We want a small self-driving robot pick-up that teenagers build at the kitchen table and then learn to program. It follows lines and markers with its own camera, shows what it sees on a colour screen, and needs buttons for four directions, OK and back. Once it's built, the owner should still be able to see the working electronics. The builder has hands and small screwdrivers, no soldering iron. We expect 20,000 a year at a middle price: cost matters, but it mustn't feel like a throwaway.

The finished car has to fit in 200 x 125 x 80 mm and stay under 300 g. Our practice courses are tight, so it must turn on the spot inside a 220 mm circle. It should do at least 0.35 m/s and keep 12 mm clear of the floor for cables and mat edges. It runs on one 3.7 V lithium cell, like our other kits, for a 45 minute lesson of hard driving. It charges from an ordinary USB-C cable in under four hours; leave 13 x 7 mm free around the plug's grip. It's for dry indoor floors. It will hit chair legs at full speed, and somebody will lean on the roof, so count on 30 N anywhere up there.

We're an electronics kit maker. Our plastics tools simply open and shut, with no side-moving cores, and we have nobody to trim or glue parts by hand.

## Design

**What the course and the owner ask**

The hard demands are turning on the spot, 30 N on the roof and a kit that goes together without solder. I budget 260 g, a weight of 2.55 N or 0.64 N per wheel. A hand at the roof's front corner is much worse: with a 99 mm wheelbase and a 93.5 mm track, 30 N there puts about 20 N on the wheel below. A bump at 0.42 m/s carries ½ × 0.26 × 0.42² = 0.023 J, or about 23 N on average if the car stops within 1 mm, with a higher peak.

**Turning inside 220 mm**

A steered front axle at 30° of lock has a turning radius of 99 / tan 30° = 171 mm at the rear axle, so it can't stay inside a 110 mm radius. The car therefore turns by driving its two sides against each other.

Two driven wheels with two free ones would save two motors. But the free wheels scrub sideways at a 99 mm lever, against 46.75 mm for the driven ones. With even loads the driven tyres slip first. So all four wheels are driven.

The farthest point is the front bumper's corner, 89.6 mm ahead and 31.5 mm out. That is 95 mm from the middle, a 190 mm circle.

**Motor, gear and tyre**

With rubber at a friction of 0.8, turning needs about 0.73 × 0.8 × 0.64 N = 0.37 N along each wheel, or 0.008 N m at a radius of 21.5 mm. A bought N20 gearmotor at 100:1 is rated at 0.02 N m and 185 rpm. A 50:1 box would leave about 0.010 N m, too little margin. At the 0.35 A current limit the motor gives 0.033 N m, but the tyre slips at 0.64 × 0.8 × 0.0215 = 0.011 N m, so a blocked car spins its tyres.

The motor brackets reach 6.5 mm below the axle. A 37 mm tyre would just clear 12 mm, but would run at only 0.34 m/s on a nearly empty cell at 3.55 V. At 43 mm the clearance is 15 mm and the speed 0.42 m/s, or 0.40 m/s at 3.55 V.

**The circuit board as chassis**

A separate plastic tray 2 mm thick would weigh about 25 g and need another large tool. The 1.6 mm FR4 board is there anyway, so it carries the motors, body and bumpers. With 30 N at midspan and no help from the body, the moment is 30 × 99 / 4 = 740 N mm. Where two slots narrow the board to 50.5 mm, that gives less than 35 MPa, which FR4 bears easily. The sag is about 1.3 mm, and the body reduces it.

The motors hang under the board with their flats against it. Each gearbox reaches 3.75 mm into its tyre, so the tyre's middle is only 4.75 mm outside the gearbox face. At 20 N the shaft sees 20 × 3.75 = 75 N mm at the end of its bush, 28 MPa in 3 mm steel.

A PA6 saddle with two M2 screws holds each can. The wheel load tips the motor about the board's edge: 20 × 13.75 / 3.8 = 72 N, or 36 N per screw. Two keys in the can's dents stop the motor sliding out.

**Where the cell and screen go**

The cell would fit under the board between the axles, but there it would need its own cover against whatever the car drives over. It goes under the bonnet and cab, in a cage of ribs. A foam pad holds it 4.2 mm above the board, and two thin cushions keep hard components off the pouch.

On the roof, the screen and buttons would stand almost 40 mm above the board and need a second one. In the open bed they sit directly on the main board. The bed clears the screen by 0.3 mm, and a skirt of ribs around the screen stands on the board, so a load on the bed passes the glass by; only a finger in the open window reaches it. That finger could break bare glass and be cut, so the screen is bought with a clear film, 0.1 mm thick, that holds the splinters and covers the whole window.

**A clear body from a plain tool**

The body is clear blue polycarbonate, 1.6 mm thick, so the electronics stay visible. A thermoformed body would have a cheaper tool, but couldn't carry the screw bosses, cage and pockets inside. Injection moulding suits 20,000 a year. The outside walls lean about 2° or more and the ribs 0.5°, so the tool opens straight. Four 2.6 mm thread-forming screws come up through the board, 8.4 mm into the bosses.

**Lower trim in four pieces**

A single frame round the bottom would have to cross the tyres, so two bumpers and two sills each end at the wheel arches. They are smoked polycarbonate, for knocks.

Each bumper grips the board between lips above and two jaws below. Windows in the lips let the tool form the jaws without a slide. The front bumper also carries the camera in a cradle that is open at the top. The sills press into the body, whose ribs then pinch their lips against the board.

**Wheels that push on**

Hubs are PA6. A flat in the bore carries the torque, and two small ribs grip the shaft. The ribs grip over only 2.25 mm, to keep the pressing force on the gearbox low; I estimate 30 N, still to be tested. Natural rubber tyres stretch over a ridge on the hub. They are pressed round a loose core, because their inside is wider than their mouth.

**Leads and supply**

The motors take at most 1.4 A and the logic 0.5 A. That makes 1.9 A through a 3 A cell plug and fuse. Each motor has a twisted pair with its own plug, which rises through a 5 mm square opening. The cell's leads leave through an arch in the cage and run back along the right side. No lead crosses a moving joint.

**Order of building, and service**

Everything soldered arrives soldered. The builder:

1. Latches the screen's ribbon, tapes the screen down and sticks on the pad.
2. Presses nuts and motors into their saddles, screws these to the board, pushes a cover over each gearbox, and plugs the motors in.
3. Sets the button caps, presses the camera into the front bumper, latches its ribbon, and pushes on both bumpers.
4. Lays the body on its roof, presses in the sills, sticks the cushions to the cell, lays it in and plugs it in.
5. Turns the chassis onto the body, drives four screws and pushes on the wheels.

The same four screws give access to the cell later.

**Check against the brief**

- **Size:** met, 172.9 x 110.5 x 67.8 mm.
- **Mass under 300 g:** 260 g estimated, to be weighed.
- **Turning circle:** 190 mm by geometry if the car turns about its middle. Uneven loading could shift that point, and more than about 15 mm toward the tail would break the 220 mm; to be tested.
- **Speed:** 0.40 to 0.42 m/s by calculation, before the voltage lost in drivers and leads. At 3.55 V, 1.4 A through 0.15 ohm of cell and leads leaves about 0.38 m/s; the drivers' loss has to be worked out against the 0.35 m/s asked, and the speed is to be tested.
- **Floor clearance:** met under the brackets, with 15 mm. The lead loops are laid higher, but how far they sag after a learner has fitted them is to be tested.
- **45 minutes:** to be tested. 1.5 Ah / (0.9 + 0.5 A) = 64 minutes to a flat cell, but the car has to stop at about 3.55 V to keep the logic alive.
- **Charging:** 1.5 Ah at 0.58 A takes 2.6 hours plus the slow finish, about three; to be tested.
- **USB-C plug room:** the tail and bumper leave 13 x 7 mm at nominal sizes, with almost nothing to spare: none in width at the rim, and 0.03 mm under the grip. Moulding tolerances can use that up, so the tail's relief must become wider and the bumper's step lower before release; to be tested on moulded parts.
- **30 N on the roof:** board, shaft and screws hold by calculation; gearbox bushes, brackets, wheels, body and the screen's glass and film under a fingertip are to be tested.
- **Chair legs:** to be tested.
- **Lines and markers:** not shown. The camera looks level from 30 mm above the floor; how near it sees a line has to be worked out from its angle of view.
- **Visible electronics, six buttons, no soldering:** met.
- **Plain plastics tools, no gluing by hand:** met, except that the camera cradle's ribs must spring 0.2 mm off the tool, which is to be tested; the foam and screen bring their own adhesive.
- **No trimming by hand:** to be tested, on the mouldings' gates and the tyres' flash.
- **Middle price:** not costed.

Left bare, the gears and 1 mm of turning shaft beside each hub would be open to dust, and could wind in long hair while the car runs. So a PA6 cover is pushed over each gearbox, to within 0.2 mm of its bracket. Its collar reaches over the shaft and 1 mm past the end of the hub, which turns inside it with 0.4 mm of play all round. Before the car is released, a trial with loose hair must show that this gap is narrow enough. The covers add four small parts to the cost. Two more weak spots remain. The motor leads hang in loose loops under the board; this stays open, and if they can sag below 12 mm they need a clip, which isn't in the model yet. Without encoders, only the camera can tell whether the car runs straight.

design.py (build123d, millimetres) builds the pieces and their assembly, and ends with product, the parts list, where each made piece names the folder of its shop programs. Its other words: bodies: what moves as one, the first standing still; joins: how the copies of a body hold; joints: a tree, each at 0 in the pose drawn; holds_by: the pair that keeps a setting, or hand, or load; stops: copies that meet at the end of a range; couples: gears, screws, belts and cables; rolls: how it runs on the floor; cables: drawn only; order: each copy with the way it comes from, and how far; show: about six seconds of the product at work; along: threaded on before the wire is fixed; yearly: how many are made in a year; spec: the ratings, loads, sizes and flows of such a product; drives: what moves each axis; unit: two parts of one bought reducer or screw. Part 1 of 2:

FILE: design.py
"""Self-driving robot pick-up: a clear shell on a circuit board, with four gearmotors under it. x forward, y left, z up."""
from functools import cache
from math import cos, radians, sin, tan

from build123d import *


SIDES = (1, -1)  # left, right
DRAFT, RIB_DRAFT, ROOT_R = 2, 0.5, 0.5
CRUSH, CRUSH_R, BORE_PLAY = 0.1, 0.3, 0.05  # the ribs of a press fit stand so far into what they grip, in a bore with play

# Axles
WHEELBASE, TRACK, TYRE_D, TYRE_W = 99, 93.5, 43, 17
AXLE_X, AXLE_Z = WHEELBASE / 2, TYRE_D / 2
FRONT_MARK, REAR_MARK = 40, -8

# N20 gearmotor, from the gearbox's face
MOTOR_W, MOTOR_H, GEARBOX_L, CAN_L, END_CAP_L = 12, 10, 9, 13.5, 1.5
SHAFT_D, SHAFT_FLAT, SHAFT_L, PILOT_D, PILOT_L = 3, 1, 10, 4, 1
GEAR_PLATE, MID_PLATE_Z, TAG_X, TAG_L, CAP_KEY_W, CAP_KEY_L = 0.7, -6, 4, 2, 1.8, 1.5
DENT_X, DENT_Z, DENT_L, DENT_W, DENT_DEPTH = 1.6, -15.5, 5, 1, 0.4  # the two dents in each flat of the can, which hold its magnets
MOTOR_FACE_Y, FLAT_START = 42, 2
GEAR_RATIO, WHEEL_RPM, CELL_VOLTS = 100, 185, 3.7

# Motor bracket
BRACKET_W, BRACKET_WALL, BRACKET_FLOOR, BRACKET_Y = 11, 1.2, 1.5, 27.5
BOLT_SPAN, BOLT_Y, BOLT_HOLE, BOLT_L = 18, 29.2, 2.2, 10
EAR_R, EAR_T, NUT_AF, NUT_H, NUT_SEAT = 3.2, 3.2, 4, 1.6, 2  # seats of the ISO 4032 M2 nuts
CAN_GRIP, CLAMP_RIB_X = 0.05, 2.8  # the saddle is so much narrower than the can, and two ribs squeeze the can on the board
PEG_X, PEG_Y, PEG_HOLE, PEG_L = 6.7, 23, 1.2, 1.4
COVER_WALL, COVER_L, COLLAR_BORE, COLLAR_L = 0.9, 8.8, 6.8, 3  # the gearbox's cover, inward and outward from the gearbox's face

# Wheel
HUB_D, HUB_W, HUB_WALL, HUB_BOSS_D, HUB_GRIP_SPREAD = 27, 10.5, 1.5, 7, 150
RIDGE_D, RIDGE_W = 29.6, 7
TREAD_T, TYRE_WALL, TYRE_MOUTH_D, TYRE_GRIP, TYRE_CROWN, TYRE_SHOULDER = 2.9, 2.6, 28.6, 1, 1.2, 2.6
GROOVES, GROOVE_W, GROOVE_DEPTH, GROOVE_WAVE = 20, 1.7, 1.2, 1.4

# Main board
BOARD_T, BOARD_Y, BOARD_FRONT, BOARD_REAR = 1.6, 33, 80.3, -79.1
BOARD_Z = AXLE_Z + MOTOR_H / 2
BOARD_TOP = BOARD_Z + BOARD_T
BOARD_FRONT_CUT = [(BOARD_FRONT, 17.5), (69, BOARD_Y)]
BOARD_REAR_CUT = [(-68, BOARD_Y), (BOARD_REAR, 22)]
NOTCH_Y, NOTCH_FRONT, NOTCH_REAR = 27, 37.2, -20
RESET_NICK = [(NOTCH_FRONT, NOTCH_Y), (29.8, 21.4), (26, NOTCH_Y)]
TONGUE_X, TONGUE_W, TONGUE_SLOT, TONGUE_L = 19.5, 9, 1.6, 9.5
SCREW_X, SCREW_Y, SCREW_D, SCREW_L, SCREW_HOLE = 65.7, 30, 2.6, 10, 2.8
LEAD_HOLE, FRONT_LEAD_HOLE, REAR_LEAD_HOLE = 5, (63, 8.5), (-64.3, 22.8)

# Shell, outside
WALL, RIM_Z, BED_Z, WAIST_Z, BONNET_Z, ROOF_Z = 1.6, 27, 32.7, 45.8, 51.7, 67.8
NOSE_X, TAIL_X, BODY_Y, FRONT_CORNER, REAR_CORNER = 87.7, -81, 41, 10.3, 8
COWL_X, ROOF_FRONT_X, ROOF_REAR_X, ROOF_BEND_R, BUTTRESS_FALL = 42, 30, 0, 25, 17.3
SHOULDER_LEAN, NOSE_LEAN, TAIL_LEAN, TAIL_CREASE_Z = 26, 44, 42, 40.5
QUARTER_X, QUARTER_TURN, QUARTER_LEAN = -40, 11, 34
BED_Y, BED_R, CAB_X, CAB_LEAN = 24.6, 1.5, -9.6, 5.5
ARCH_Y, ARCH_ROOT_Y, ARCH_TOP_Z, ARCH_TOP, ARCH_KNEE_Z, ARCH_FOOT = 50.4, 33, 46.8, 10, 32.8, 24.3
POD_BACK, POD_FRONT, POD_X = (14.8, 39, 4.2), (11.1, 35.4, 2.2), 89.4  # half width, top, corner
PANE_DEPTH, PANE_EDGE, PANE_R = 0.5, 0.3, 1.2
WINDSCREEN = [(33.8, 52.8), (27.4, 66.2)]  # y, z
DOOR_WINDOW = [(0.6, 51.2), (38, 51.2), (27.6, 65.8), (0.6, 65.8)]  # x, z
LOUVRES, LOUVRE_X, LOUVRE_PITCH, LOUVRE_W, LOUVRE_Z, LOUVRE_TOP = 3, -4.6, 7.8, 6, 51.6, 63.4

# Shell, inside
RIB, RIB_FOOT_Z, BOSS_D, BOSS_HOLE, BOSS_WING, BOSS_WING_Z = 1, 29.6, 5.2, 2.2, 5.2, 31.2
CAGE_Y, CAGE_X, CAGE_Z, CAGE_GATE_W, CAGE_LEAD_IN, PRESS_RIB_Y, PRESS_RIB_X = 19.6, 61, 33, 19, 15, 9.5, 51
SILL_RIBS = {1: [(20, 26), (-9, 24)], -1: [(6.8, 23.5), (-19.4, 24)]}  # x, and how far in each reaches
FRONT_POCKET, REAR_POCKET_X = (75.4, 29.4), -73.4
CHANNEL_X, CHANNEL_Z, GUIDE_X, GUIDE_Y, GUIDE_Z = 81.2, 36, (83.2, 86.4), (7.2, 9.2), 31.5
SKIRT_PLAY, HOOD_X, HOOD_H, POWER_RECESS = 0.4, -69.8, 0.4, (-75.2, 17.2)  # the recess: its front and its width

# Smoked trim
TRIM_OUT, TRIM_Z, TRIM_CREASE_Z, TRIM_BEVEL, TRIM_GAP = 1.9, 17.4, 25, 40, 0.35
TRIM_EAR_Y, TRIM_EAR_Z, TRIM_EAR_X, TRIM_TAB = 50.7, 23.6, 23, (69.6, 36.5)  # the ears end so far from an axle
LIP_T, LIP_LAP, LIP_GATE_Y, PLUG_Z, PLUG_WALL, PLUG_PLAY, PLUG_LEAD_IN = 1.3, 2, 12.4, 33, 1.2, 0.2, 0.5  # laps and fits
LIP_TOP, SILL_X = BOARD_TOP + LIP_T, AXLE_X - TRIM_EAR_X
SILL_EDGE = {1: NOTCH_Y, -1: BOARD_Y}  # the board's edge beside each sill's plug
SILL_LIPS = {1: [(-SILL_X, NOTCH_REAR - 0.5, BOARD_Y), (-10.5, -6, NOTCH_Y), (15, 21.5, NOTCH_Y)], -1: [(-SILL_X, 12, BOARD_Y)]}  # from x, to x, and the edge that each laps
JAW_W, JAW_WINDOW = 4, 4.8
STEP_Y, STEP_Z, FINGER_DIP = 23.6, 26.2, 0.8  # the rear bumper is lower under the USB plug, and lower still under the switch

# Buttons, screen, camera, cell
BUTTON_X, BUTTON_PITCH, BUTTON_TRAVEL = -60, 10.6, 0.25
BUTTONS = [(BUTTON_X + i * BUTTON_PITCH, j * BUTTON_PITCH) for i, j in ((0, 0), (1, 0), (-1, 0), (0, 1), (0, -1), (1, -1))]
CAP_D, CAP_HOLE, CAP_FLANGE_D, CAP_FLANGE_T, CAP_H = 7.8, 8.6, 9.6, 0.8, 3.7
HEADROOM = 0.4  # between the bed and what stands on the board under it; the screen's film leaves 0.3
CAP_Z = BED_Z - WALL - HEADROOM - CAP_FLANGE_T
KEY_W, KEY_BODY_H, KEY_H, KEY_STEM_D = 5.1, 1.2, 3.5, 2
SCREEN_X, SCREEN_L, SCREEN_W, SCREEN_H, WINDOW_L, WINDOW_W, FILM_T = -26.8, 34.7, 46.7, 2.6, 32, 43.6, 0.1
CAMERA_W, CAMERA_X, CAMERA_L, LENS_D, RIBBON_T, RIBBON_Z = 8.5, 83.5, 4.7, 7.2, 0.2, 0.8
LENS_Z, CRADLE_Y, CRADLE_Z, CRADLE_PLAY = 29.65, 5.7, 23.6, 0.15
CRADLE_TOP = LENS_Z + CAMERA_W / 2
CRADLE_GRIP_L, CRADLE_RIB_PLAY = 2, 0.1
CELL_L, CELL_W, CELL_T, CELL_REAR, CELL_TOP, CELL_TAPE = 67, 37, 6, -7.2, 38.3, 7
PAD_L, PAD_W, PAD_R, PAD_T, PAD_X = 22, 32, 2, 6, 27  # its free size; the cell squeezes it by 30%
CUSHION_L, CUSHION_W, CUSHION_T, CUSHIONS_AT = 21, 11, 1.5, [(4.5, 11.5, 0), (51, 0, 90)]  # over the radio's shield and the front motors' sockets

# Parts on the board: x, y, turn; at turn 0 a mouth faces -y
USB_AT, USB_W, USB_H, USB_L = (-76.8, 10.2, -90), 8.94, 3.26, 7.35  # USB Type-C receptacle
USB_GRIP_W, USB_RELIEF = 13, 0.4  # room in the tail for the 12.35 wide grip of a Type-C plug
POWER_AT, POWER_TRAVEL, POWER_GATE_W, POWER_KNOB_L = (-76.8, -8.5, -90), 1.5, 13.6, 3
CAMERA_SOCKET_AT, SCREEN_SOCKET_AT = (75.6, 0, 90), (SCREEN_X, 28.8, 0)
CELL_SOCKET_AT, CELL_PLUS_POLE = (2, -26, 90), 2  # the pole that takes the red lead
MOTOR_SOCKETS_AT = [(53, FRONT_LEAD_HOLE[1], 90), (53, -FRONT_LEAD_HOLE[1], 90), (-AXLE_X, -25, -90), (-AXLE_X, 25, -90)]
RADIO_L = 25.5
RADIO_AT = (4.1, BOARD_Y - RADIO_L / 2, 0)
JST_SH, CLIK_MATE, PLUG_HEAD = (4, 2.9, 1.7, -2.6, 0.45), (8, 5.9, 1.8, -5.15, 0.8), 1.2  # width, height, back, mouth, wall
RIBBON_END, BARREL_L, LIT_Y, LIT_W, LEDGE_Z = -0.6, 1.2, -2.7, 35, 2.1
SCREEN_FOLD = [(21.5, 2.2), (22.2, 2.2), (23.4, 2.7), (24.8, 2.7), (24.8, 1.75), (21.3, 1.75), (21.3, RIBBON_Z)]  # y, height over the board
CAMERA_LOOP = [(83.6, CRADLE_TOP), (84.6, 40.5), (82.4, 40.5), (82.4, 35.3), (81.2, CRADLE_TOP), (81.2, BOARD_TOP + RIBBON_Z)]  # x, z

# Leads: the loose loops of the motors' pairs, and the way of the cell's pair
MOTOR_LEAD_D, CELL_LEAD_D = 0.8, 1.2
LEAD_LOOPS = [
    [(49.5, 8, 21.5), (48.8, 3.5, 21.9), (45.5, -0.8, 22.5), (40.5, -0.8, 23), (37.8, 4, 23.3), (40.5, 9.8, 24), (48, 12, 24.6), (54, 11, 23.2), (59.5, 9.4, 21.2), (63.2, 8.7, 22.3)],
    [(49.5, -8, 21.5), (50.4, -3.5, 21), (53, 1, 20.3), (58, 4.2, 19.6), (63.5, 3.5, 19.2), (66.8, -1.5, 19.2), (66.2, -6.2, 20.6)],
    [(-AXLE_X, -8, 21.5), (-50.6, -4, 21.3), (-54, 1, 21), (-54.8, 7.5, 21.5), (-49, 12, 24.3), (-41, 12, 24.3), (-37, 6, 24), (-41, -1, 24), (-51, -5.5, 24.4), (-60, -11, 23.3), (-64.6, -17.5, 21.2), (-65.8, -21.6, 22.3)],
    [(-AXLE_X, 8, 21.5), (-48.2, 4.4, 21.2), (-42, 2.4, 20.6), (-31, 3, 21), (-23, -3, 22), (-25, -10, 22), (-35, -10.5, 20.5), (-46, -3.5, 18.4), (-57, 6, 18.4), (-64.4, 17, 20.4), (-65.8, 21.6, 22.2)],
]
CELL_LEAD_WAY = [(63.5, -2.4, 35.2), (67.5, -4.8, 34.6), (70.5, -10, 33), (72, -17, 31.5), (70, -23, 30), (65, -25.8, 29.7), (57, -25, 30), (45, -24.8, 30.6), (33, -27, 31), (22, -26.8, 31), (12.5, -26, 31.05)]

WHEELS = {"front left": (1, 1), "front right": (1, -1), "rear right": (-1, -1), "rear left": (-1, 1)}
UP = (Align.CENTER, Align.CENTER, Align.MIN)


def slope(degrees):
    return tan(radians(degrees))


def level(z):
    return Plane.XY.offset(z)


def both_sides(half):
    """A whole outline from the corners of its left half, listed from the front."""
    return half + [(x, -y) for x, y in reversed(half)]


def block(x0, x1, y0, y1, z0, z1, draft=0.0):
    """A block with these sides at z0, which leans in by the draft toward z1."""
    with BuildPart(mode=Mode.PRIVATE) as part:
        with BuildSketch(level(z0)), Locations(((x0 + x1) / 2, (y0 + y1) / 2)):
            Rectangle(abs(x1 - x0), abs(y1 - y0))
        with BuildSketch(level(z1)), Locations(((x0 + x1) / 2, (y0 + y1) / 2)):
            Rectangle(*(abs(size) - 2 * abs(z1 - z0) * slope(draft) for size in (x1 - x0, y1 - y0)))
        loft(ruled=True)
    return part.part


def prism(corners, z0, z1, draft=0.0, inset=0.0):
    """An outline at z0, drawn in by inset, which leans in by the draft toward z1."""
    with BuildPart(mode=Mode.PRIVATE) as part:
        for z in (z0, z1):
            with BuildSketch(level(z)):
                Polygon(*drawn_in(corners, inset + abs(z - z0) * slope(draft)), align=None)
        loft(ruled=True)
    return part.part


def drawn_in(corners, by):
    """The corners of an outline whose sides are all moved inward by so much."""
    points = [Vector(*c) for c in corners]
    turn = 1 if sum(a.cross(b).Z for a, b in zip(points, points[1:] + points[:1])) > 0 else -1
    inward = [Vector(0, 0, turn).cross(b - a).normalized() for a, b in zip(points, points[1:] + points[:1])]
    moved = [p + (m + n) * (by / (1 + m.dot(n))) for p, m, n in zip(points, inward[-1:] + inward, inward)]
    return [(p.X, p.Y) for p in moved][::turn]


def crush_rib(length, grip=None, play=0):
    """A thin round rib along z, with its lead-in at z = 0; it flattens when the fit is pressed. Past a shorter grip it only guides, with so much play."""
    guide = CRUSH_R - CRUSH - play
    crest = [(CRUSH_R, grip), (guide, grip + 1), (guide, length)] if grip else [(CRUSH_R, length)]
    with BuildPart(mode=Mode.PRIVATE) as part:
        with BuildSketch(Plane.XZ):
            Polygon((0, 0), (0.1, 0), (CRUSH_R, 0.6), *crest, (0, length), align=None)
        revolve(axis=Axis.Z)
    return part.part


# ---------------------------------------------------------------- shell

def facet(x, y, z, facing, lean):
    """A flat of the body through a point: it faces so many degrees left of forward, and leans in from upright."""
    a, b = radians(facing), radians(lean)
    return Plane((x, y, z), x_dir=(-sin(a), cos(a), 0), z_dir=(cos(a) * cos(b), sin(a) * cos(b), sin(b)))


def crease(lower, z, facing, lean):
    """The flat that folds in from a drafted wall at height z."""
    return facet(*(lower.origin + lower.y_dir * ((z - RIM_Z) / lower.y_dir.Z)), facing, lean)


def body_facets(side):
    nose = facet(NOSE_X, 0, RIM_Z, 0, DRAFT)
    front = facet(NOSE_X, side * (BODY_Y - FRONT_CORNER), RIM_Z, side * 45, DRAFT)
    flank = facet(QUARTER_X, side * BODY_Y, RIM_Z, side * 90, DRAFT)
    rear = facet(TAIL_X, side * (BODY_Y - REAR_CORNER), RIM_Z, side * 135, DRAFT)
    tail = facet(TAIL_X, 0, RIM_Z, 180, DRAFT)
    return {
        "nose": nose, "front corner": front, "flank": flank, "rear corner": rear, "tail": tail,
        "brow": crease(nose, WAIST_Z, 0, NOSE_LEAN),
        "front brow": crease(front, WAIST_Z, side * 45, NOSE_LEAN),
        "shoulder": crease(flank, WAIST_Z, side * 90, SHOULDER_LEAN),
        "quarter": crease(flank, WAIST_Z, side * (90 + QUARTER_TURN), QUARTER_LEAN),
        "rear brow": crease(rear, TAIL_CREASE_Z, side * 135, TAIL_LEAN),
        "tail brow": crease(tail, TAIL_CREASE_Z, 180, TAIL_LEAN),
    }


def bed():
    """The open bed behind the cab, with its walls and floor."""
    rear, rise = TAIL_X - 10, ROOF_Z - BED_Z + 2 * WALL
    with BuildPart(mode=Mode.PRIVATE) as part:
        with BuildSketch(Plane.XZ):
            Polygon((rear, BED_Z - WALL), (CAB_X + WALL, BED_Z - WALL), (CAB_X + WALL + rise * slope(CAB_LEAN), ROOF_Z + WALL), (rear, ROOF_Z + WALL), align=None)
        extrude(amount=BODY_Y, both=True)
        for side in SIDES:
            split(bisect_by=facet(0, side * (BED_Y + WALL), BED_Z - WALL, side * 90, -DRAFT), keep=Keep.BOTTOM)
        fillet([e for e in part.edges() if e.center().X > CAB_X and BED_Z < e.center().Z < ROOF_Z], BED_R + WALL)
    return part.part


@cache
def body_room():
    """The room under bonnet, cab, buttresses and bed, one wall inside the skin; it runs on below the rim."""
    front, rear, low = NOSE_X + 10, TAIL_X - 10, RIM_Z - 7
    with BuildPart(mode=Mode.PRIVATE) as room:
        with BuildSketch(Plane.XZ) as profile:
            Polygon((rear, low), (front, low), (front, BONNET_Z), (COWL_X, BONNET_Z), (ROOF_FRONT_X, ROOF_Z), (ROOF_REAR_X, ROOF_Z),
                    (rear, ROOF_Z - (ROOF_REAR_X - rear) * slope(BUTTRESS_FALL)), align=None)
            offset(amount=-WALL, kind=Kind.INTERSECTION)
            fillet(profile.vertices().sort_by_distance((ROOF_REAR_X, ROOF_Z))[0], ROOF_BEND_R)
        extrude(amount=BODY_Y + 10, both=True)
        for side in SIDES:
            for flat in body_facets(side).values():
                split(bisect_by=flat.offset(-WALL), keep=Keep.BOTTOM)
        add(bed(), mode=Mode.SUBTRACT)
    return room.part


def arch(inset):
    """The front left wheel arch about x = 0, or with an inset the room under it."""
    low = RIM_Z - 5
    knee, foot = (ARCH_FOOT - (z - RIM_Z) * slope(DRAFT) for z in (ARCH_KNEE_Z, low))
    half = [(foot, low), (knee, ARCH_KNEE_Z), (ARCH_TOP, ARCH_TOP_Z)]
    with BuildPart(mode=Mode.PRIVATE) as part:
        with BuildSketch(Plane.XZ.offset(inset - ARCH_ROOT_Y)) as profile:
            Polygon(*drawn_in(half + [(-x, z) for x, z in reversed(half)], inset), align=None)
            fillet([v for v in profile.vertices() if v.Y > RIM_Z], WALL + 0.4 - inset)
        extrude(amount=ARCH_ROOT_Y - ARCH_Y - 5)
        if not inset:
            split(bisect_by=facet(0, ARCH_Y, RIM_Z, 90, DRAFT), keep=Keep.BOTTOM)
            fillet([e for e in part.faces().sort_by(Axis.Y)[-1].edges() if e.center().Z > low + 1], 0.4)
    return part.part


def arches(inset):
    one = arch(inset)
    return [Pos(end * AXLE_X, 0, 0) * Rot(0, 0, 90 - 90 * side) * one for end, side in WHEELS.values()]


def pod(inset):
    """The raised surround of the camera, or with an inset its hollow."""
    low = RIM_Z - 4
    with BuildPart(mode=Mode.PRIVATE) as part:
        for (y, top, corner), x in ((POD_BACK, NOSE_X - 0.7), (POD_FRONT, POD_X)):
            wide = y + (top - corner - low) * slope(DRAFT) / 2
            half = [(wide, low), (y - 0.2, top - corner), (y - corner, top)]
            face = Plane((x - inset, 0, RIM_Z), x_dir=(0, 1, 0), z_dir=(cos(radians(DRAFT)), 0, sin(radians(DRAFT))))
            with BuildSketch(face):
                Polygon(*drawn_in([(u, z - RIM_Z) for u, z in half + [(-u, z) for u, z in reversed(half)]], inset / 3), align=None)
        loft(ruled=True)
    return part.part


def pane(flat, corners, lean):
    """A sunk pane on a leaning flat; corners start at the sill."""
    run = PANE_DEPTH / slope(lean - 2 * DRAFT) + 0.2  # the upper edge is bevelled to leave the mould
    outline = [tuple(flat.to_local_coords(Vector(c)))[:2] for c in corners]
    floor = [(u, v - (run - PANE_EDGE) * (k > 1)) for k, (u, v) in enumerate(outline)]
    for low, high in ((1, 2), (0, 3)):
        share = (floor[high][1] - outline[low][1]) / (outline[high][1] - outline[low][1])
        floor[high] = (outline[low][0] + share * (outline[high][0] - outline[low][0]), floor[high][1])
    with BuildPart(mode=Mode.PRIVATE) as part:
        for depth, points, inset in ((0.05, outline, 0), (-PANE_DEPTH, floor, PANE_EDGE)):
            with BuildSketch(flat.offset(depth)) as sketch:
                Polygon(*drawn_in(points, inset), align=None)
                fillet(sketch.vertices(), PANE_R - inset)
        loft(ruled=True)
    return part.part


def panes():
    """Windscreen, door windows and louvres."""
    rake = (COWL_X - ROOF_FRONT_X) / (ROOF_Z - BONNET_Z)
    glass = Plane((COWL_X, 0, BONNET_Z), x_dir=(0, 1, 0), z_dir=(1, 0, rake))
    (y0, z0), (y1, z1) = WINDSCREEN
    front = pane(glass, [(COWL_X - (z - BONNET_Z) * rake, y, z) for y, z in ((-y0, z0), (y0, z0), (y1, z1), (-y1, z1))], 36)
    outlines = [DOOR_WINDOW]
    for k in range(LOUVRES):
        x1 = LOUVRE_X - k * LOUVRE_PITCH
        x0 = x1 - LOUVRE_W
        top = lambda x: LOUVRE_TOP - (LOUVRE_X - x) * slope(BUTTRESS_FALL + 3)
        outlines.append([(x0, LOUVRE_Z), (x1, LOUVRE_Z), (x1, top(x1)), (x0, top(x0))])
    shoulder = body_facets(1)["shoulder"]
    left = [pane(shoulder, [(x, shoulder.origin.Y - (z - WAIST_Z) * slope(SHOULDER_LEAN), z) for x, z in o], SHOULDER_LEAN) for o in outlines]
    return [front, *left, *(p.mirror(Plane.XZ) for p in left)]


def usb_hood():
    """The low swelling of the bed over the USB socket."""
    half = USB_W / 2 + 0.6 + RIB
    return block(TAIL_X + USB_RELIEF + 0.5, HOOD_X, USB_AT[1] - half, USB_AT[1] + half, BED_Z - WALL / 2, BED_Z + HOOD_H, 10)


@cache
def shell_skin():
    """The body as one solid: the room grown by a wall, which rounds every edge, with arches, pod and panes."""
    with BuildPart(mode=Mode.PRIVATE) as skin:
        add(body_room())
        offset(amount=WALL, kind=Kind.ARC)
        add([*arches(0), pod(0), usb_hood()])
        split(bisect_by=level(RIM_Z), keep=Keep.TOP)
        add(panes(), mode=Mode.SUBTRACT)
        add(block(TAIL_X - 1, TAIL_X + USB_RELIEF, USB_AT[1] - USB_GRIP_W / 2, USB_AT[1] + USB_GRIP_W / 2, RIM_Z, BED_Z + 1, -DRAFT), mode=Mode.SUBTRACT)
        bevel = 0.6
        add(block(SCREEN_X - WINDOW_L / 2, SCREEN_X + WINDOW_L / 2, -WINDOW_W / 2, WINDOW_W / 2, BED_Z - bevel, BED_Z + 0.1, -45), mode=Mode.SUBTRACT)
    return skin.part


def rib(x0, x1, y0, y1, foot):
    """A rib with these sides at its free edge, thickening up into the roof."""
    return block(x0, x1, y0, y1, foot, ROOF_Z, -RIB_DRAFT)


def rib_along(y, x0, x1, foot):
    return rib(x0, x1, y - RIB / 2, y + RIB / 2, foot)


def rib_across(x, y0, y1, foot):
    return rib(x - RIB / 2, x + RIB / 2, y0, y1, foot)


def boss_hole(depth):
    """The pilot of a thread-forming screw, with its lead-in; it is cored on up to the roof."""
    r, grip = BOSS_HOLE / 2, SCREW_L - 1
    with BuildPart(mode=Mode.PRIVATE) as hole:
        with BuildSketch(Plane.XZ):
            Polygon((0, 0), (r + 0.3, 0), (r, 0.6), (r, grip), (r - (depth - grip) * slope(RIB_DRAFT + 0.1), depth), (0, depth), align=None)
        revolve(axis=Axis.Z)
    return hole.part


def boss_wings(reach):
    """The cross ribs of a boss at the origin, which reach so far along x; their feet slope down to it."""
    with BuildPart(mode=Mode.PRIVATE) as wings:
        with BuildSketch(Plane.XZ):
            Polygon((0, BOSS_WING_Z), (BOSS_D / 2 + 0.4, BOSS_WING_Z), (2 * BOSS_WING, BOSS_WING_Z + BOSS_WING), (2 * BOSS_WING, ROOF_Z), (0, ROOF_Z), align=None)
        revolve(axis=Axis.Z)
        add(rib_along(0, -reach, reach, BOSS_WING_Z) + rib_across(0, -BOSS_WING, BOSS_WING, BOSS_WING_Z), mode=Mode.INTERSECT)
    return wings.part


def bed_feet():
    """Ribs from the bed down onto the board: a skirt round the screen, open at its ribbon and at the buttons' flanges, and one on each side of the USB socket."""
    rear, front, y = SCREEN_X - SCREEN_L / 2 - SKIRT_PLAY, SCREEN_X + SCREEN_L / 2 + SKIRT_PLAY, SCREEN_W / 2 + SKIRT_PLAY
    flange, ribbon, usb = CAP_FLANGE_D / 2 + 0.6, 12.5, USB_W / 2 + 0.65
    sides = [(rear - RIB, rear, flange, y + RIB), (rear - RIB, rear, -y - RIB, -BUTTON_PITCH - flange), (front, front + RIB - 0.1, 2 - y, y - 2),
             (rear - RIB, front - 1, -y - RIB, -y), (rear - RIB, SCREEN_X - ribbon, y, y + RIB), (SCREEN_X + ribbon, front - 2, y, y + RIB),
             (TAIL_X + 1, HOOD_X - 0.7, USB_AT[1] + usb, USB_AT[1] + usb + RIB), (TAIL_X + 1, HOOD_X - 4.2, USB_AT[1] - usb - RIB, USB_AT[1] - usb)]
    return [block(*s, BOARD_TOP, BED_Z - WALL, -RIB_DRAFT) for s in sides]


@cache
def shell_room():
    """All that is hollow in the shell: the room, less ribs and bosses, with every opening."""
    low, out = RIM_Z - 3, BODY_Y + 2
    with BuildPart(mode=Mode.PRIVATE) as room:
        add([body_room(), pod(WALL)])
        # Cage of the cell, with a lead-in and a gate for its leads, and the ribs that press the cell on its pad
        add([*(rib_along(s * CAGE_Y, CAB_X, CAGE_X + RIB / 2, CAGE_Z) for s in SIDES), rib_across(CAGE_X, -CAGE_Y, CAGE_Y, CAGE_Z),
             *(rib_along(s * PRESS_RIB_Y, CAB_X, PRESS_RIB_X + RIB / 2, CELL_TOP) for s in SIDES), rib_across(PRESS_RIB_X, -PRESS_RIB_Y, PRESS_RIB_Y, CELL_TOP)], mode=Mode.SUBTRACT)
        add(block(CELL_REAR, CAGE_X, -CAGE_Y, CAGE_Y, CAGE_Z, CAGE_Z + 2.5, CAGE_LEAD_IN))
        with BuildSketch(Plane.YZ.offset(CAGE_X)), Locations((0, CAGE_Z - 1)):
            Ellipse(CAGE_GATE_W / 2 - 1, CELL_TOP - CAGE_Z + 1.5)
        extrude(amount=RIB, both=True)
        for side in SIDES:
            # Ribs that take the sill's plug and press its lips on the board, and pockets for the bumpers' plugs
            for x, reach in SILL_RIBS[side]:
                foot = max(reach, SILL_EDGE[side] - LIP_LAP)
                add(rib_across(x, side * foot, side * out, LIP_TOP), mode=Mode.SUBTRACT)
                if foot > reach:
                    add(rib_across(x, side * reach, side * out, CELL_TOP if x > 0 else BED_Z - WALL), mode=Mode.SUBTRACT)
            x, y = FRONT_POCKET
            add([rib_across(x, side * (y - RIB / 2), side * out, RIB_FOOT_Z), rib_along(side * y, x - RIB / 2, NOSE_X, RIB_FOOT_Z),
                 rib_across(REAR_POCKET_X, side * BED_Y, side * out, BED_Z - WALL)], mode=Mode.SUBTRACT)
            # Channel of the camera
            add(rib_along(side * (CRADLE_Y + 0.3 + RIB / 2), CHANNEL_X - RIB / 2, POD_X, RIB_FOOT_Z), mode=Mode.SUBTRACT)
        add([rib_across(CHANNEL_X, -CRADLE_Y - 0.5, CRADLE_Y + 0.5, CHANNEL_Z), rib(NOSE_X - WALL - 0.6, POD_X, -CRADLE_Y - 0.5, CRADLE_Y + 0.5, CRADLE_TOP + CRADLE_PLAY)], mode=Mode.SUBTRACT)
        add(bed_feet(), mode=Mode.SUBTRACT)
        add(arches(WALL))
        # Screw bosses with their cross ribs
        for end, side in WHEELS.values():
            x, y = end * SCREW_X, side * SCREW_Y
            high = (BONNET_Z if end > 0 else ROOF_Z - (ROOF_REAR_X - x) * slope(BUTTRESS_FALL)) - WALL - 0.3
            with BuildSketch(level(BOARD_TOP)), Locations((x, y)):
                Circle(BOSS_D / 2)
            extrude(amount=ROOF_Z - BOARD_TOP, taper=-RIB_DRAFT, mode=Mode.SUBTRACT)
            add(Pos(x, y, 0) * boss_wings(BOSS_WING - (end < 0)), mode=Mode.SUBTRACT)
            add(Pos(x, y, BOARD_TOP) * boss_hole(high - BOARD_TOP))
        # Openings: buttons, screen, camera, USB socket, power switch
        with BuildSketch(level(BED_Z - WALL)), Locations(*BUTTONS):
            Circle(CAP_HOLE / 2)
        extrude(amount=WALL + 1, taper=1)
        add(block(SCREEN_X - WINDOW_L / 2 - 0.05, SCREEN_X + WINDOW_L / 2 + 0.05, -WINDOW_W / 2 - 0.05, WINDOW_W / 2 + 0.05, BED_Z - WALL, BED_Z + 1, 1))
        add(block(NOSE_X - WALL - 1, POD_X + 1, -CRADLE_Y - 0.25, CRADLE_Y + 0.25, low, CRADLE_TOP + CRADLE_PLAY, RIB_DRAFT))
        add(block(TAIL_X - 1, USB_AT[0] + USB_L / 2 + 2.2, USB_AT[1] - USB_W / 2 - 0.6, USB_AT[1] + USB_W / 2 + 0.6, low, BOARD_TOP + USB_H + HEADROOM, 1))
        for x, y, _ in MOTOR_SOCKETS_AT[2:]:  # pockets over the rear motors' sockets and plugs
            add(block(x - 5, x + 3, y - 2.6, y + 2.6, BOARD_TOP, BOARD_TOP + JST_SH[1] + HEADROOM, 1))
        add(block(TAIL_X - 1, TAIL_X + 2 * WALL, POWER_AT[1] - POWER_GATE_W / 2, POWER_AT[1] + POWER_GATE_W / 2, low, BED_Z - WALL + HEADROOM, 1))
        x, w = POWER_RECESS
        add(block(TAIL_X + WALL - 0.2, x, POWER_AT[1] - w / 2, POWER_AT[1] + w / 2, low, BED_Z - WALL + HEADROOM, 1))
    return room.part


def make_shell():
    with BuildPart() as shell:
        add(shell_skin())
        add(shell_room(), mode=Mode.SUBTRACT)
    return shell.part


# ---------------------------------------------------------------- bumpers and sills

BOARD_BLANK = both_sides(BOARD_FRONT_CUT + BOARD_REAR_CUT)


def board_relief():
    """The room for the board's edge under the lips of the trim."""
    return prism(BOARD_BLANK, BOARD_TOP, TRIM_CREASE_Z - 1, -3, -TRIM_GAP)


def trim(outline, keep, ear_root, lap=LIP_LAP):
    """What the four smoked pieces share: a bevelled plate under the shell's rim, a skirt that rises to the ears, a lip over the board."""
    with BuildPart(mode=Mode.PRIVATE) as part:
        add([prism(outline, TRIM_CREASE_Z, RIM_Z, TRIM_BEVEL), prism(outline, TRIM_CREASE_Z, TRIM_Z, DRAFT)])
        with BuildPart(mode=Mode.SUBTRACT) as inside:
            add(prism(outline, TRIM_CREASE_Z, TRIM_Z - 1, -RIB_DRAFT, WALL + 0.1))
            add(block(-100, 100, WALL - TRIM_EAR_Y, TRIM_EAR_Y - WALL, TRIM_CREASE_Z, TRIM_Z - 1, -DRAFT), mode=Mode.INTERSECT)
            fillet(inside.faces().sort_by(Axis.Z)[-1].edges(), ROOT_R)
        for side in SIDES:
            rise = Vector(0, side * (TRIM_EAR_Y - ear_root), TRIM_EAR_Z - TRIM_Z)
            split(bisect_by=Plane((0, side * ear_root, TRIM_Z), z_dir=Vector(side, 0, 0).cross(rise)), keep=Keep.TOP)
        add(prism(BOARD_BLANK, RIM_Z, LIP_TOP, DRAFT, -TRIM_GAP - LIP_T))
        add([board_relief(), prism(BOARD_BLANK, BOARD_TOP, PLUG_Z, -DRAFT, lap)], mode=Mode.SUBTRACT)
        add(prism(keep, TRIM_CREASE_Z, PLUG_Z, 1) + prism(keep, TRIM_CREASE_Z, TRIM_Z - 1, 1), mode=Mode.INTERSECT)
    return part.part


def jaw_places(end):
    """The middles of the board's two slanted edges at one end; x points outward."""
    (x0, y0), (x1, y1) = BOARD_FRONT_CUT if end > 0 else BOARD_REAR_CUT
    return [Plane(((x0 + x1) / 2, s * (y0 + y1) / 2, 0), x_dir=(y1 - y0, s * (x0 - x1), 0), z_dir=(0, 0, 1)).location for s in SIDES]


def jaw_windows(end):
    """The gaps in a bumper's lips through which the mould forms its jaws."""
    return [place * block(-LIP_LAP - 1, 0, -JAW_WINDOW / 2, JAW_WINDOW / 2, TRIM_CREASE_Z, PLUG_Z, -3) for place in jaw_places(end)]


def jaw():
    """It reaches under the board and squeezes it against the lip with two crush ribs; its root stops on the board's edge."""
    top = BOARD_Z - CRUSH
    with BuildPart(mode=Mode.PRIVATE) as part:
        with BuildSketch(Plane.XZ):
            Polygon((-LIP_LAP, TRIM_CREASE_Z), (1, TRIM_CREASE_Z), (1, LIP_TOP), (0.1, LIP_TOP), (0, top), (0.7 - LIP_LAP, top), (0.05 - LIP_LAP, top - 0.4), align=None)
        extrude(amount=JAW_W, both=True)
        add(block(-2 * LIP_LAP, 2 * LIP_LAP, -JAW_W / 2, JAW_W / 2, TRIM_CREASE_Z, LIP_TOP, DRAFT), mode=Mode.INTERSECT)
        with Locations(*[Location((0.5 - LIP_LAP, s * JAW_W / 4, BOARD_Z + CRUSH - CRUSH_R), (0, 90, 0)) for s in SIDES]):
            add(crush_rib(LIP_LAP))
    return part.part


def trim_plug(corners, draft):
    """A plug that goes up into a pocket of the shell, with its lead-in."""
    with BuildPart(mode=Mode.PRIVATE) as part:
        add(prism(corners, RIM_Z, PLUG_Z, draft))
        chamfer(part.faces().sort_by(Axis.Z)[-1].edges(), PLUG_LEAD_IN)
    return part.part


def bumper(end, face, corner):
    """The trim of the nose (end = 1) or the tail (-1), for a body that ends at face with this corner."""
    x, y, ear = abs(face) + TRIM_OUT, BODY_Y + TRIM_OUT, AXLE_X + ARCH_FOOT + TRIM_OUT + 0.5
    y0 = BODY_Y - corner + TRIM_OUT * slope(22.5)
    turn = [(x - (y - y0), y), (ear, y)] if x - (y - y0) > ear else [(ear, y0 + x - ear)]
    outline = [(x, y0), *turn, (ear, 60), (AXLE_X, 60)]
    tab_x, tab_y = TRIM_TAB
    keep = [(100, TRIM_EAR_Y), (AXLE_X + TRIM_EAR_X, TRIM_EAR_Y), (AXLE_X + TRIM_EAR_X, tab_y), (tab_x, tab_y)]
    with BuildPart(mode=Mode.PRIVATE) as part:
        add(trim(*(both_sides([(end * u, v) for u, v in half]) for half in (outline, keep)), turn[-1][1]))
        add(jaw_windows(end), mode=Mode.SUBTRACT)
        with Locations(*jaw_places(end)):
            add(jaw())
    return part.part


def plug_hollow(corners):
    return prism(corners, TRIM_CREASE_Z, PLUG_Z - PLUG_WALL, DRAFT, PLUG_WALL - 0.1)


def make_front_bumper():
    x, y = (v + RIB / 2 + PLUG_PLAY for v in FRONT_POCKET)
    leg = NOSE_X + BODY_Y - FRONT_CORNER - (WALL + PLUG_PLAY) * 2 ** 0.5 - x - y
    with BuildPart() as part:
        add(bumper(1, NOSE_X, FRONT_CORNER))
        add(block(BOARD_FRONT - 5, CAMERA_X, -LIP_GATE_Y, LIP_GATE_Y, RIM_Z, PLUG_Z, -DRAFT), mode=Mode.SUBTRACT)
        for s in SIDES:
            add(trim_plug([(x, s * y), (x + leg - 1.2, s * y), (x + leg - 1.2, s * (y + 1.2)), (x + 1.2, s * (y + leg - 1.2)), (x, s * (y + leg - 1.2))], DRAFT))
            add(plug_hollow([(x, s * y), (x + leg, s * y), (x, s * (y + leg))]), mode=Mode.SUBTRACT)
        # Ledge under the shell's pod, posts that guide the walls of its channel, and the cradle that the camera is pressed into
        add(prism(both_sides([(POD_X + 0.15, POD_FRONT[0] + 0.3), (NOSE_X - 0.7, POD_BACK[0] + 0.5)]), TRIM_CREASE_Z, RIM_Z, DRAFT))
        add([block(*GUIDE_X, *(s * v for v in GUIDE_Y), RIM_Z, GUIDE_Z, DRAFT) for s in SIDES])
        add(block(CAMERA_X - 1.45, POD_X + 0.25, -CRADLE_Y, CRADLE_Y, RIM_Z, CRADLE_TOP, RIB_DRAFT))
        add(block(CAMERA_X - 2, POD_X + 0.6, -CRADLE_Y - 1, CRADLE_Y + 1, TRIM_CREASE_Z, CRADLE_Z, DRAFT))
        add(block(CAMERA_X - CRADLE_PLAY, CAMERA_X + CAMERA_L, -CAMERA_W / 2 - CRADLE_PLAY, CAMERA_W / 2 + CRADLE_PLAY, CRADLE_TOP - CAMERA_W, CRADLE_TOP + 1, -RIB_DRAFT), mode=Mode.SUBTRACT)
        with BuildSketch(Plane.YZ.offset(CAMERA_X + CAMERA_L - 1)), Locations((0, LENS_Z)):
            Circle(LENS_D / 2 + 2 * CRADLE_PLAY)
            Polygon(*[(s * (LENS_D / 2 + 2 * CRADLE_PLAY + h * slope(1)), h) for s, h in ((-1, 0), (1, 0), (1, 6), (-1, 6))], align=None)
        extrude(amount=4, mode=Mode.SUBTRACT)
        # Two ribs centre the camera, and two press it against the cradle's front. They grip at the top, where the walls give
        crest = CRUSH_R - CRUSH
        ribs = [(CAMERA_X + CAMERA_L - 1, CAMERA_W / 2 + crest), (CAMERA_X - crest, CAMERA_W / 2 - 1)]
        with Locations(*[Location((x, s * y, CRADLE_TOP - 0.4), (180, 0, 0)) for x, y in ribs for s in SIDES]):
            add(crush_rib(CAMERA_W, CRADLE_GRIP_L, CRADLE_RIB_PLAY))
    return part.part


def make_rear_bumper():
    x0, x1, y0 = TAIL_X + WALL + PLUG_PLAY, REAR_POCKET_X - RIB / 2 - PLUG_PLAY, 28.6
    y1 = BODY_Y - REAR_CORNER - (WALL + PLUG_PLAY) * slope(22.5)
    with BuildPart() as part:
        add(bumper(-1, TAIL_X, REAR_CORNER))
        add(block(TAIL_X - 5, BOARD_REAR + 6, -STEP_Y, STEP_Y, STEP_Z, PLUG_Z, -20), mode=Mode.SUBTRACT)
        y, half = POWER_AT[1], POWER_GATE_W / 2
        add(block(TAIL_X - 1, BOARD_REAR - 0.6, y - half - PLUG_WALL, y + half + PLUG_WALL, TRIM_CREASE_Z, TRIM_CREASE_Z - FINGER_DIP, DRAFT))
        add(block(TAIL_X - 5, BOARD_REAR + 6, y - half, y + half, STEP_Z - FINGER_DIP, RIM_Z, -DRAFT), mode=Mode.SUBTRACT)
        for s in SIDES:
            plug = [(x0, s * y0), (x1, s * y0), (x1, s * (y1 + x1 - x0)), (x0, s * y1)]
            add(trim_plug(plug, DRAFT))
            add(prism(plug, TRIM_CREASE_Z, PLUG_Z - PLUG_WALL, DRAFT, PLUG_WALL + 0.2), mode=Mode.SUBTRACT)
    return part.part


def sill(side):
    x, y, wall = AXLE_X - ARCH_FOOT - TRIM_OUT, BODY_Y + TRIM_OUT, BODY_Y - WALL
    outline = [(AXLE_X, 0), (AXLE_X, 60), (x, 60), (x, y), (-x, y), (-x, 60), (-AXLE_X, 60), (-AXLE_X, 0)]
    edge, stop = BOARD_Y + TRIM_GAP + 0.05, SILL_EDGE[side]
    lips = [corner for x0, x1, v in SILL_LIPS[side] for corner in ((x0, edge), (x0, v - LIP_LAP), (x1, v - LIP_LAP), (x1, edge))]
    keep = [(SILL_X, edge), (SILL_X, TRIM_EAR_Y), (-SILL_X, TRIM_EAR_Y), *lips[1:]]
    (front, _), (rear, _) = SILL_RIBS[side]
    plug = (rear + RIB / 2 + BORE_PLAY, front - RIB / 2 - BORE_PLAY, edge + 0.3, wall - 0.3)
    with BuildPart(mode=Mode.PRIVATE) as part:
        add(trim(*([(u, side * v) for u, v in half] for half in (outline, keep)), y, BOARD_Y - NOTCH_Y + 2 * LIP_LAP))
        corners = [(plug[i], side * plug[j]) for i, j in ((0, 2), (1, 2), (1, 3), (0, 3))]
        add(trim_plug(corners, RIB_DRAFT))
        # Two crush ribs on each end of the plug grip between the shell's ribs, and two bear on its wall
        crest, top = CRUSH_R - CRUSH, PLUG_Z - PLUG_LEAD_IN
        ribs = [(u, v) for u in (rear + RIB / 2 + crest, front - RIB / 2 - crest) for v in (plug[2] + 1, plug[3] - 2)]
        ribs += [(u, wall - (top - 0.6 - RIM_Z) * slope(DRAFT) - crest) for u in (rear + 3, front - 3)]
        with Locations(*[Location((u, side * v, top), (180, 0, 0)) for u, v in ribs]):
            add(crush_rib(top - RIM_Z))
        # Under each of the shell's ribs, a web stiffens the lip and stops on the board's edge
        web = [(stop, BOARD_TOP), (stop, BOARD_Z), (stop + 0.6, BOARD_Z - 1), (edge + 0.5, BOARD_Z - 1), (edge + 0.5, BOARD_TOP)]
        for u in (front, rear):
            with BuildSketch(Plane.YZ.offset(u)):
                Polygon(*drawn_in([(side * v, z) for v, z in web], 0), align=None)
            extrude(amount=PLUG_WALL / 2, both=True)
        add(prism(corners, TRIM_CREASE_Z, PLUG_Z - PLUG_WALL, RIB_DRAFT, PLUG_WALL), mode=Mode.SUBTRACT)
    return part.part


def make_left_sill():
    with BuildPart() as part:
        add(sill(1))
    return part.part


def make_right_sill():
    with BuildPart() as part:
        add(sill(-1))
    return part.part


# ---------------------------------------------------------------- board, pad, caps, brackets

BOLTS = [(end * AXLE_X + k * BOLT_SPAN / 2, side * BOLT_Y) for end, side in WHEELS.values() for k in SIDES]
PEGS = [(end * AXLE_X + k * PEG_X, side * PEG_Y) for end, side in WHEELS.values() for k in SIDES]
SCREWS = [(end * SCREW_X, side * SCREW_Y) for end, side in WHEELS.values()]
LEAD_HOLES = [(x, side * y) for x, y in (FRONT_LEAD_HOLE, REAR_LEAD_HOLE) for side in SIDES]

def board_outline():
    """The routed outline with its openings, without the drilled holes."""
    notch = [(NOTCH_FRONT, BOARD_Y), *RESET_NICK, (NOTCH_REAR, NOTCH_Y), (NOTCH_REAR, BOARD_Y)]
    with BuildSketch(mode=Mode.PRIVATE) as outline:
        Polygon(*BOARD_BLANK[:2], *notch, *BOARD_BLANK[2:], align=None)
        fillet(outline.vertices(), 1)
        with Locations(*[(TONGUE_X + s * (TONGUE_W + TONGUE_SLOT) / 2, -BOARD_Y) for s in SIDES]):
            SlotOverall(2 * TONGUE_L, TONGUE_SLOT, rotation=90, mode=Mode.SUBTRACT)
        with Locations(*LEAD_HOLES):
            RectangleRounded(LEAD_HOLE, LEAD_HOLE, 0.6, mode=Mode.SUBTRACT)
    return outline.sketch


def make_main_board():
    with BuildPart() as board:
        extrude(board_outline(), BOARD_T)
        with Locations(*BOLTS):
            Hole(BOLT_HOLE / 2)
        with Locations(*PEGS):
            Hole(PEG_HOLE / 2)
        with Locations(*SCREWS):
            Hole(SCREW_HOLE / 2)
    return board.part


def make_cell_pad():
    with BuildPart() as pad:
        with BuildSketch():
            RectangleRounded(PAD_L, PAD_W, PAD_R)
        extrude(amount=PAD_T)
    return pad.part


def make_cell_cushion():
    with BuildPart() as cushion:
        with BuildSketch():
            RectangleRounded(CUSHION_L, CUSHION_W, PAD_R)
        extrude(amount=CUSHION_T)
    return cushion.part


def make_button_cap():
    r, bore, stem = CAP_D / 2, KEY_STEM_D / 2 + BORE_PLAY, BOARD_TOP + KEY_H - CAP_Z
    with BuildPart() as cap:
        with BuildSketch(Plane.XZ) as profile:
            Polygon((0, CAP_H), (0, stem), (bore, stem), (bore, 0.3), (KEY_STEM_D / 2 + 0.2, 0), (1.9, 0), (1.95, CAP_H - 1.3),  # socket for the stem
                    (r - 1.05, CAP_H - 1.3), (r - 0.95, 0), (CAP_FLANGE_D / 2, 0), (CAP_FLANGE_D / 2 - 0.03, CAP_FLANGE_T), (r + 0.04, CAP_FLANGE_T), (r, CAP_H), align=None)
            fillet(profile.vertices().sort_by_distance((r, CAP_H))[0], 0.5)
            fillet([v for v in profile.vertices() if abs(v.Y - (CAP_H - 1.3)) < 0.01 and v.X > KEY_STEM_D / 2], 0.3)
        revolve(axis=Axis.Z)
        with PolarLocations(KEY_STEM_D / 2 - CRUSH + CRUSH_R, 3):
            add(Pos(0, 0, 0.3) * crush_rib(stem - 0.3))
    return cap.part


def bracket_saddle():
    half = MOTOR_W / 2 + BRACKET_WALL + 0.1
    with BuildPart(mode=Mode.PRIVATE) as saddle:
        add(block(-half, half, -BRACKET_W / 2, BRACKET_W / 2, 0, MOTOR_H + BRACKET_FLOOR, 0.6))
        fillet(saddle.edges().filter_by(Axis.Y).group_by(Axis.Z)[-1], 2)
    return saddle.part


def bracket_tunnel():
    """The seat of the N20's can, 12 round and 10 over the flats, which is pressed in through its flared mouth."""
    axis, tight = MOTOR_H / 2, CAN_GRIP / 2
    with BuildPart(mode=Mode.PRIVATE) as tunnel:
        with BuildSketch(Plane.XZ):
            with Locations((0, axis)):
                Circle(MOTOR_W / 2 - tight)
                Rectangle(2 * MOTOR_W, MOTOR_H + 2 * BORE_PLAY, mode=Mode.INTERSECT)
            Polygon(*[(s * (MOTOR_W / 2 + play), z) for s, play, z in ((-1, 0.13, -1), (1, 0.13, -1), (1, -tight, axis), (-1, -tight, axis))], align=None)
        extrude(amount=BRACKET_W, both=True)
    return tunnel.part


def make_motor_bracket():
    """z = 0 lies on the board, and +y points to the wheel. The gearbox's plate stops the motor going inward, and two keys going outward."""
    ear_y, crest, peg = BOLT_Y - BRACKET_Y, CRUSH_R - CRUSH, PEG_HOLE / 2 - BORE_PLAY
    bolts = [(s * BOLT_SPAN / 2, ear_y) for s in SIDES]
    with BuildPart() as bracket:
        add(bracket_saddle())
        with BuildSketch(), Locations((0, ear_y)):
            SlotCenterToCenter(BOLT_SPAN, 2 * EAR_R)
        extrude(amount=EAR_T, taper=1)
        add(bracket_tunnel(), mode=Mode.SUBTRACT)
        # Keys that stand in the can's dents
        with BuildSketch(level(MOTOR_H + BORE_PLAY)), Locations(*[(s * DENT_X, MOTOR_FACE_Y + DENT_Z - BRACKET_Y) for s in SIDES]):
            SlotOverall(DENT_L - 2 * BORE_PLAY, DENT_W - 2 * BORE_PLAY, rotation=90)
        extrude(amount=-DENT_DEPTH)
        with BuildSketch(level(NUT_SEAT)), Locations(*bolts):
            RegularPolygon(NUT_AF / 2 + BORE_PLAY, 6, major_radius=False, rotation=30)
        extrude(amount=MOTOR_H, taper=-RIB_DRAFT, mode=Mode.SUBTRACT)
        with Locations(*bolts):
            Hole(BOLT_HOLE / 2)
        for s in SIDES:
            # A rib that squeezes the can as the ears seat, three that keep the nut, and a peg for the board
            add(Location((s * CLAMP_RIB_X, 0.3 - BRACKET_W / 2, MOTOR_H + crest), (-90, 0, 0)) * crush_rib(BRACKET_W - 0.6))
            with Locations((s * BOLT_SPAN / 2, ear_y, EAR_T)), PolarLocations(NUT_AF / 2 + crest, 3, start_angle=90 - 90 * s):
                add(Rot(180, 0, 0) * crush_rib(EAR_T - NUT_SEAT))
            add(disc(2 * peg, -PEG_L, 0, (s * PEG_X, PEG_Y - BRACKET_Y)))
        chamfer(bracket.edges().group_by(Axis.Z)[0], 0.3)
    return bracket.part


def make_gearbox_cover():
    """Lies like the motor, z = 0 on the gearbox's face, where it stops. Its collar reaches over the shaft and the end of the hub's boss."""
    x, y = (v / 2 + BORE_PLAY + COVER_L * slope(RIB_DRAFT) for v in (MOTOR_W, MOTOR_H))
    with BuildPart() as cover:
        add(block(-x - COVER_WALL, x + COVER_WALL, -y - COVER_WALL, y + COVER_WALL, -COVER_L, COVER_WALL, RIB_DRAFT))
        fillet(cover.edges().group_by(Axis.Z)[1], 1)
        with BuildSketch():
            Circle(COLLAR_BORE / 2 + COVER_WALL)
        extrude(amount=COLLAR_L, taper=RIB_DRAFT)
        add(block(-x, x, -y, y, -COVER_L, 0, RIB_DRAFT), mode=Mode.SUBTRACT)
        with BuildSketch(level(-1)):
            Circle(COLLAR_BORE / 2)
        extrude(amount=COLLAR_L + 2, taper=-RIB_DRAFT, mode=Mode.SUBTRACT)
        # Four ribs grip the gearbox's plates
        with Locations((0, 0, 0.3 - COVER_L)), GridLocations(MOTOR_W + 2 * (CRUSH_R - CRUSH), 6, 2, 2):
            add(crush_rib(COVER_L))
    return cover.part


# ---------------------------------------------------------------- wheel, about z, which points outward

HUB_SEAT = MOTOR_FACE_Y + FLAT_START - TRACK / 2  # the boss stops on the end of the shaft's flat
HUB_GRIP_Z = HUB_SEAT + 0.5  # the ribs begin behind the bore's lead-in


def make_hub():
    r, h, boss = HUB_D / 2, HUB_W / 2, HUB_BOSS_D / 2
    rim = [(r, h), (r + 0.05, RIDGE_W / 2), (RIDGE_D / 2 - 0.4, RIDGE_W / 2 - 0.2), (RIDGE_D / 2 - 0.05, RIDGE_W / 2 - 0.8)]
    with BuildPart() as hub:
        with BuildSketch(Plane.XZ) as profile:
            Polygon((0, h), (boss, h), (boss + 0.2, h - 0.2), (10, h - 0.2), (10.2, h), *rim, (RIDGE_D / 2, 0), *[(u, -z) for u, z in reversed(rim)],
                    (r - HUB_WALL + 0.3, -h), (r - HUB_WALL + 0.15, h - HUB_WALL - 0.2), (boss - 0.3, h - HUB_WALL - 0.2), (boss - 0.45, HUB_SEAT), (0, HUB_SEAT), align=None)
            fillet([v for v in profile.vertices() if abs(v.Y - (h - HUB_WALL - 0.2)) < 0.01], ROOT_R)
        revolve(axis=Axis.Z)
        for k in range(6):  # ribs
            add(Rot(0, 0, 30 + 60 * k) * block(boss - 1, r - 1, -RIB / 2, RIB / 2, -1, h - 1, -RIB_DRAFT))
        # Bore for the N20's 3 mm shaft: its flat carries the torque; two ribs grip the shaft as far as the wheel's middle, and guide it from there on
        with BuildSketch(level(HUB_SEAT)):
            Circle(SHAFT_D / 2 + BORE_PLAY)
            with Locations((SHAFT_FLAT, 0)):
                Rectangle(SHAFT_D, SHAFT_D, align=(Align.MIN, Align.CENTER), mode=Mode.SUBTRACT)
        extrude(amount=HUB_W, mode=Mode.SUBTRACT)
        with PolarLocations(SHAFT_D / 2 - CRUSH + CRUSH_R, 2, start_angle=180 - HUB_GRIP_SPREAD / 2, angular_range=HUB_GRIP_SPREAD, endpoint=True):
            add(Pos(0, 0, HUB_GRIP_Z) * crush_rib(h - HUB_GRIP_Z, grip=-HUB_GRIP_Z))
        with Locations((0, 0, HUB_SEAT)):
            Cone(SHAFT_D / 2 + 0.3, SHAFT_FLAT - 0.1, HUB_GRIP_Z - HUB_SEAT, align=UP, mode=Mode.SUBTRACT)
        add(block(0.5, 6.2, -0.45, 0.45, h - 0.6, h + 0.1, -5), mode=Mode.SUBTRACT)  # the mark that points to the flat
    return hub.part


def tyre_body(cut):
    """The plain tyre, with its tread turned down by so much."""
    r, h = TYRE_D / 2 - cut, TYRE_W / 2 + cut
    with BuildPart(mode=Mode.PRIVATE) as part:
        with BuildSketch(Plane.XZ) as profile:
            with BuildLine():
                ThreePointArc((r - TYRE_CROWN, -h), (r, 0), (r - TYRE_CROWN, h))
                Polyline((r - TYRE_CROWN, h), (0, h), (0, -h), (r - TYRE_CROWN, -h))
            make_face()
            fillet(profile.vertices().group_by(Axis.X)[-1], TYRE_SHOULDER)
        revolve(axis=Axis.Z)
    return part.part


def tyre_room():
    """The bore, the beads' seats and the hollow of the tyre."""
    bead, inner, h = (HUB_D - TYRE_GRIP) / 2, TYRE_D / 2 - TREAD_T, TYRE_W / 2
    half = [(inner - 0.4, h - TYRE_WALL), (RIDGE_D / 2 + 1.4, h - TYRE_WALL), (RIDGE_D / 2 + 0.1, RIDGE_W / 2 - 0.25), (bead, RIDGE_W / 2 + 0.03),
            (bead, HUB_W / 2 - 0.6), (HUB_D / 2, HUB_W / 2), (TYRE_MOUTH_D / 2 - 0.3, h - 0.5), (TYRE_MOUTH_D / 2 + 0.3, h + 0.1), (0, h + 0.1)]
    with BuildPart(mode=Mode.PRIVATE) as part:
        with BuildSketch(Plane.XZ) as profile:
            Polygon((inner, 0), *half, *[(u, -z) for u, z in reversed(half)], align=None)
            fillet([v for v in profile.vertices() if abs(abs(v.Y) - half[0][1]) < 0.01], 1)
        revolve(axis=Axis.Z)
    return part.part


@cache
def tyre_skin():
    end = TYRE_W / 2 + 0.6
    with BuildPart(mode=Mode.PRIVATE) as groove:
        with BuildSketch(Plane.YZ.offset(TYRE_D / 2 - 4)):
            with BuildLine():
                for u in (-GROOVE_W / 2, GROOVE_W / 2):
                    for s in SIDES:
                        ThreePointArc((u, 0), (u + s * GROOVE_WAVE, s * end / 2), (u, s * end))
                for s in SIDES:
                    Line((-GROOVE_W / 2, s * end), (GROOVE_W / 2, s * end))
            make_face()
        extrude(amount=5, dir=(1, 0, 0))
        add(tyre_body(GROOVE_DEPTH), mode=Mode.SUBTRACT)
    with BuildPart(mode=Mode.PRIVATE) as skin:
        add(tyre_body(0))
        with PolarLocations(0, GROOVES, start_angle=180 / GROOVES):
            add(groove.part, mode=Mode.SUBTRACT)
    return skin.part


def make_tyre():
    with BuildPart() as tyre:
        add(tyre_skin())
        add(tyre_room(), mode=Mode.SUBTRACT)
    return tyre.part


# ---------------------------------------------------------------- bought: N20 gearmotor, shaft along z from the gearbox's face

CAN_END = -GEARBOX_L - CAN_L
MOTOR_END = CAN_END - END_CAP_L
GEAR_PIN, PINION_R, WHEEL_R = (3, -2), 0.8, 2.75  # four stages of about 3.2 to 1, at their pitch circles


def disc(d, z0, z1, at=(0, 0)):
    return Solid.make_cylinder(d / 2, z1 - z0, Plane((*at, z0)))


def can_section():
    with BuildSketch(mode=Mode.PRIVATE) as section:
        Circle(MOTOR_W / 2)
        Rectangle(MOTOR_W, MOTOR_H, mode=Mode.INTERSECT)
    return section.sketch


def cap_keys():
    """Where the end cap reaches into the can: a key in one flat, and a crimp in each round side."""
    crimps = [block(s * 5, s * MOTOR_W, -0.8, 0.8, CAN_END, CAN_END + 0.8) for s in SIDES]
    keys = [block(-CAP_KEY_W / 2, CAP_KEY_W / 2, 4.3, MOTOR_H, CAN_END, CAN_END + CAP_KEY_L), *crimps]
    return [key & extrude(level(CAN_END) * can_section(), CAN_L, mode=Mode.PRIVATE) for key in keys]


def make_motor_can():
    with BuildPart() as can:
        extrude(level(CAN_END) * can_section(), CAN_L)
        add([disc(8.2, CAN_END, -GEARBOX_L - 1), disc(1.06, CAN_END, 0)], mode=Mode.SUBTRACT)  # between the magnets
        add(cap_keys(), mode=Mode.SUBTRACT)
        for s in SIDES:
            with BuildSketch(Plane.XZ.offset(s * MOTOR_H / 2)), Locations((DENT_X, DENT_Z), (-DENT_X, DENT_Z)):
                SlotOverall(DENT_L, DENT_W, rotation=90)
            extrude(amount=DENT_DEPTH, both=True, mode=Mode.SUBTRACT)
    return can.part


def make_motor_cap():
    with BuildPart() as cap:
        extrude(level(MOTOR_END) * can_section(), END_CAP_L)
        add([disc(5, MOTOR_END - 1, MOTOR_END), *cap_keys()])
        add([disc(1.06, MOTOR_END - 1, CAN_END), make_plus_tag(), make_minus_tag()], mode=Mode.SUBTRACT)
    return cap.part


def solder_tag(x):
    with BuildPart(mode=Mode.PRIVATE) as tag:
        add(block(x - 0.15, x + 0.15, -0.75, 0.75, MOTOR_END - TAG_L, CAN_END))
        fillet(tag.edges().filter_by(Axis.X).group_by(Axis.Z)[0], 0.6)
    return tag.part


def make_plus_tag():
    return solder_tag(TAG_X)


def make_minus_tag():
    return solder_tag(-TAG_X)


def make_motor_rotor():
    with BuildPart() as rotor:
        with BuildSketch(level(CAN_END + 3)):
            Circle(3.9)
            with PolarLocations(3.4, 3):
                Rectangle(3, 1, mode=Mode.SUBTRACT)
        extrude(amount=CAN_L - 4.1)
        add([disc(1, MOTOR_END - 0.8, MID_PLATE_Z - 0.6), disc(2.6, CAN_END + 0.1, CAN_END + 3), disc(2 * PINION_R, -8.1, MID_PLATE_Z - 0.6)])
    return rotor.part
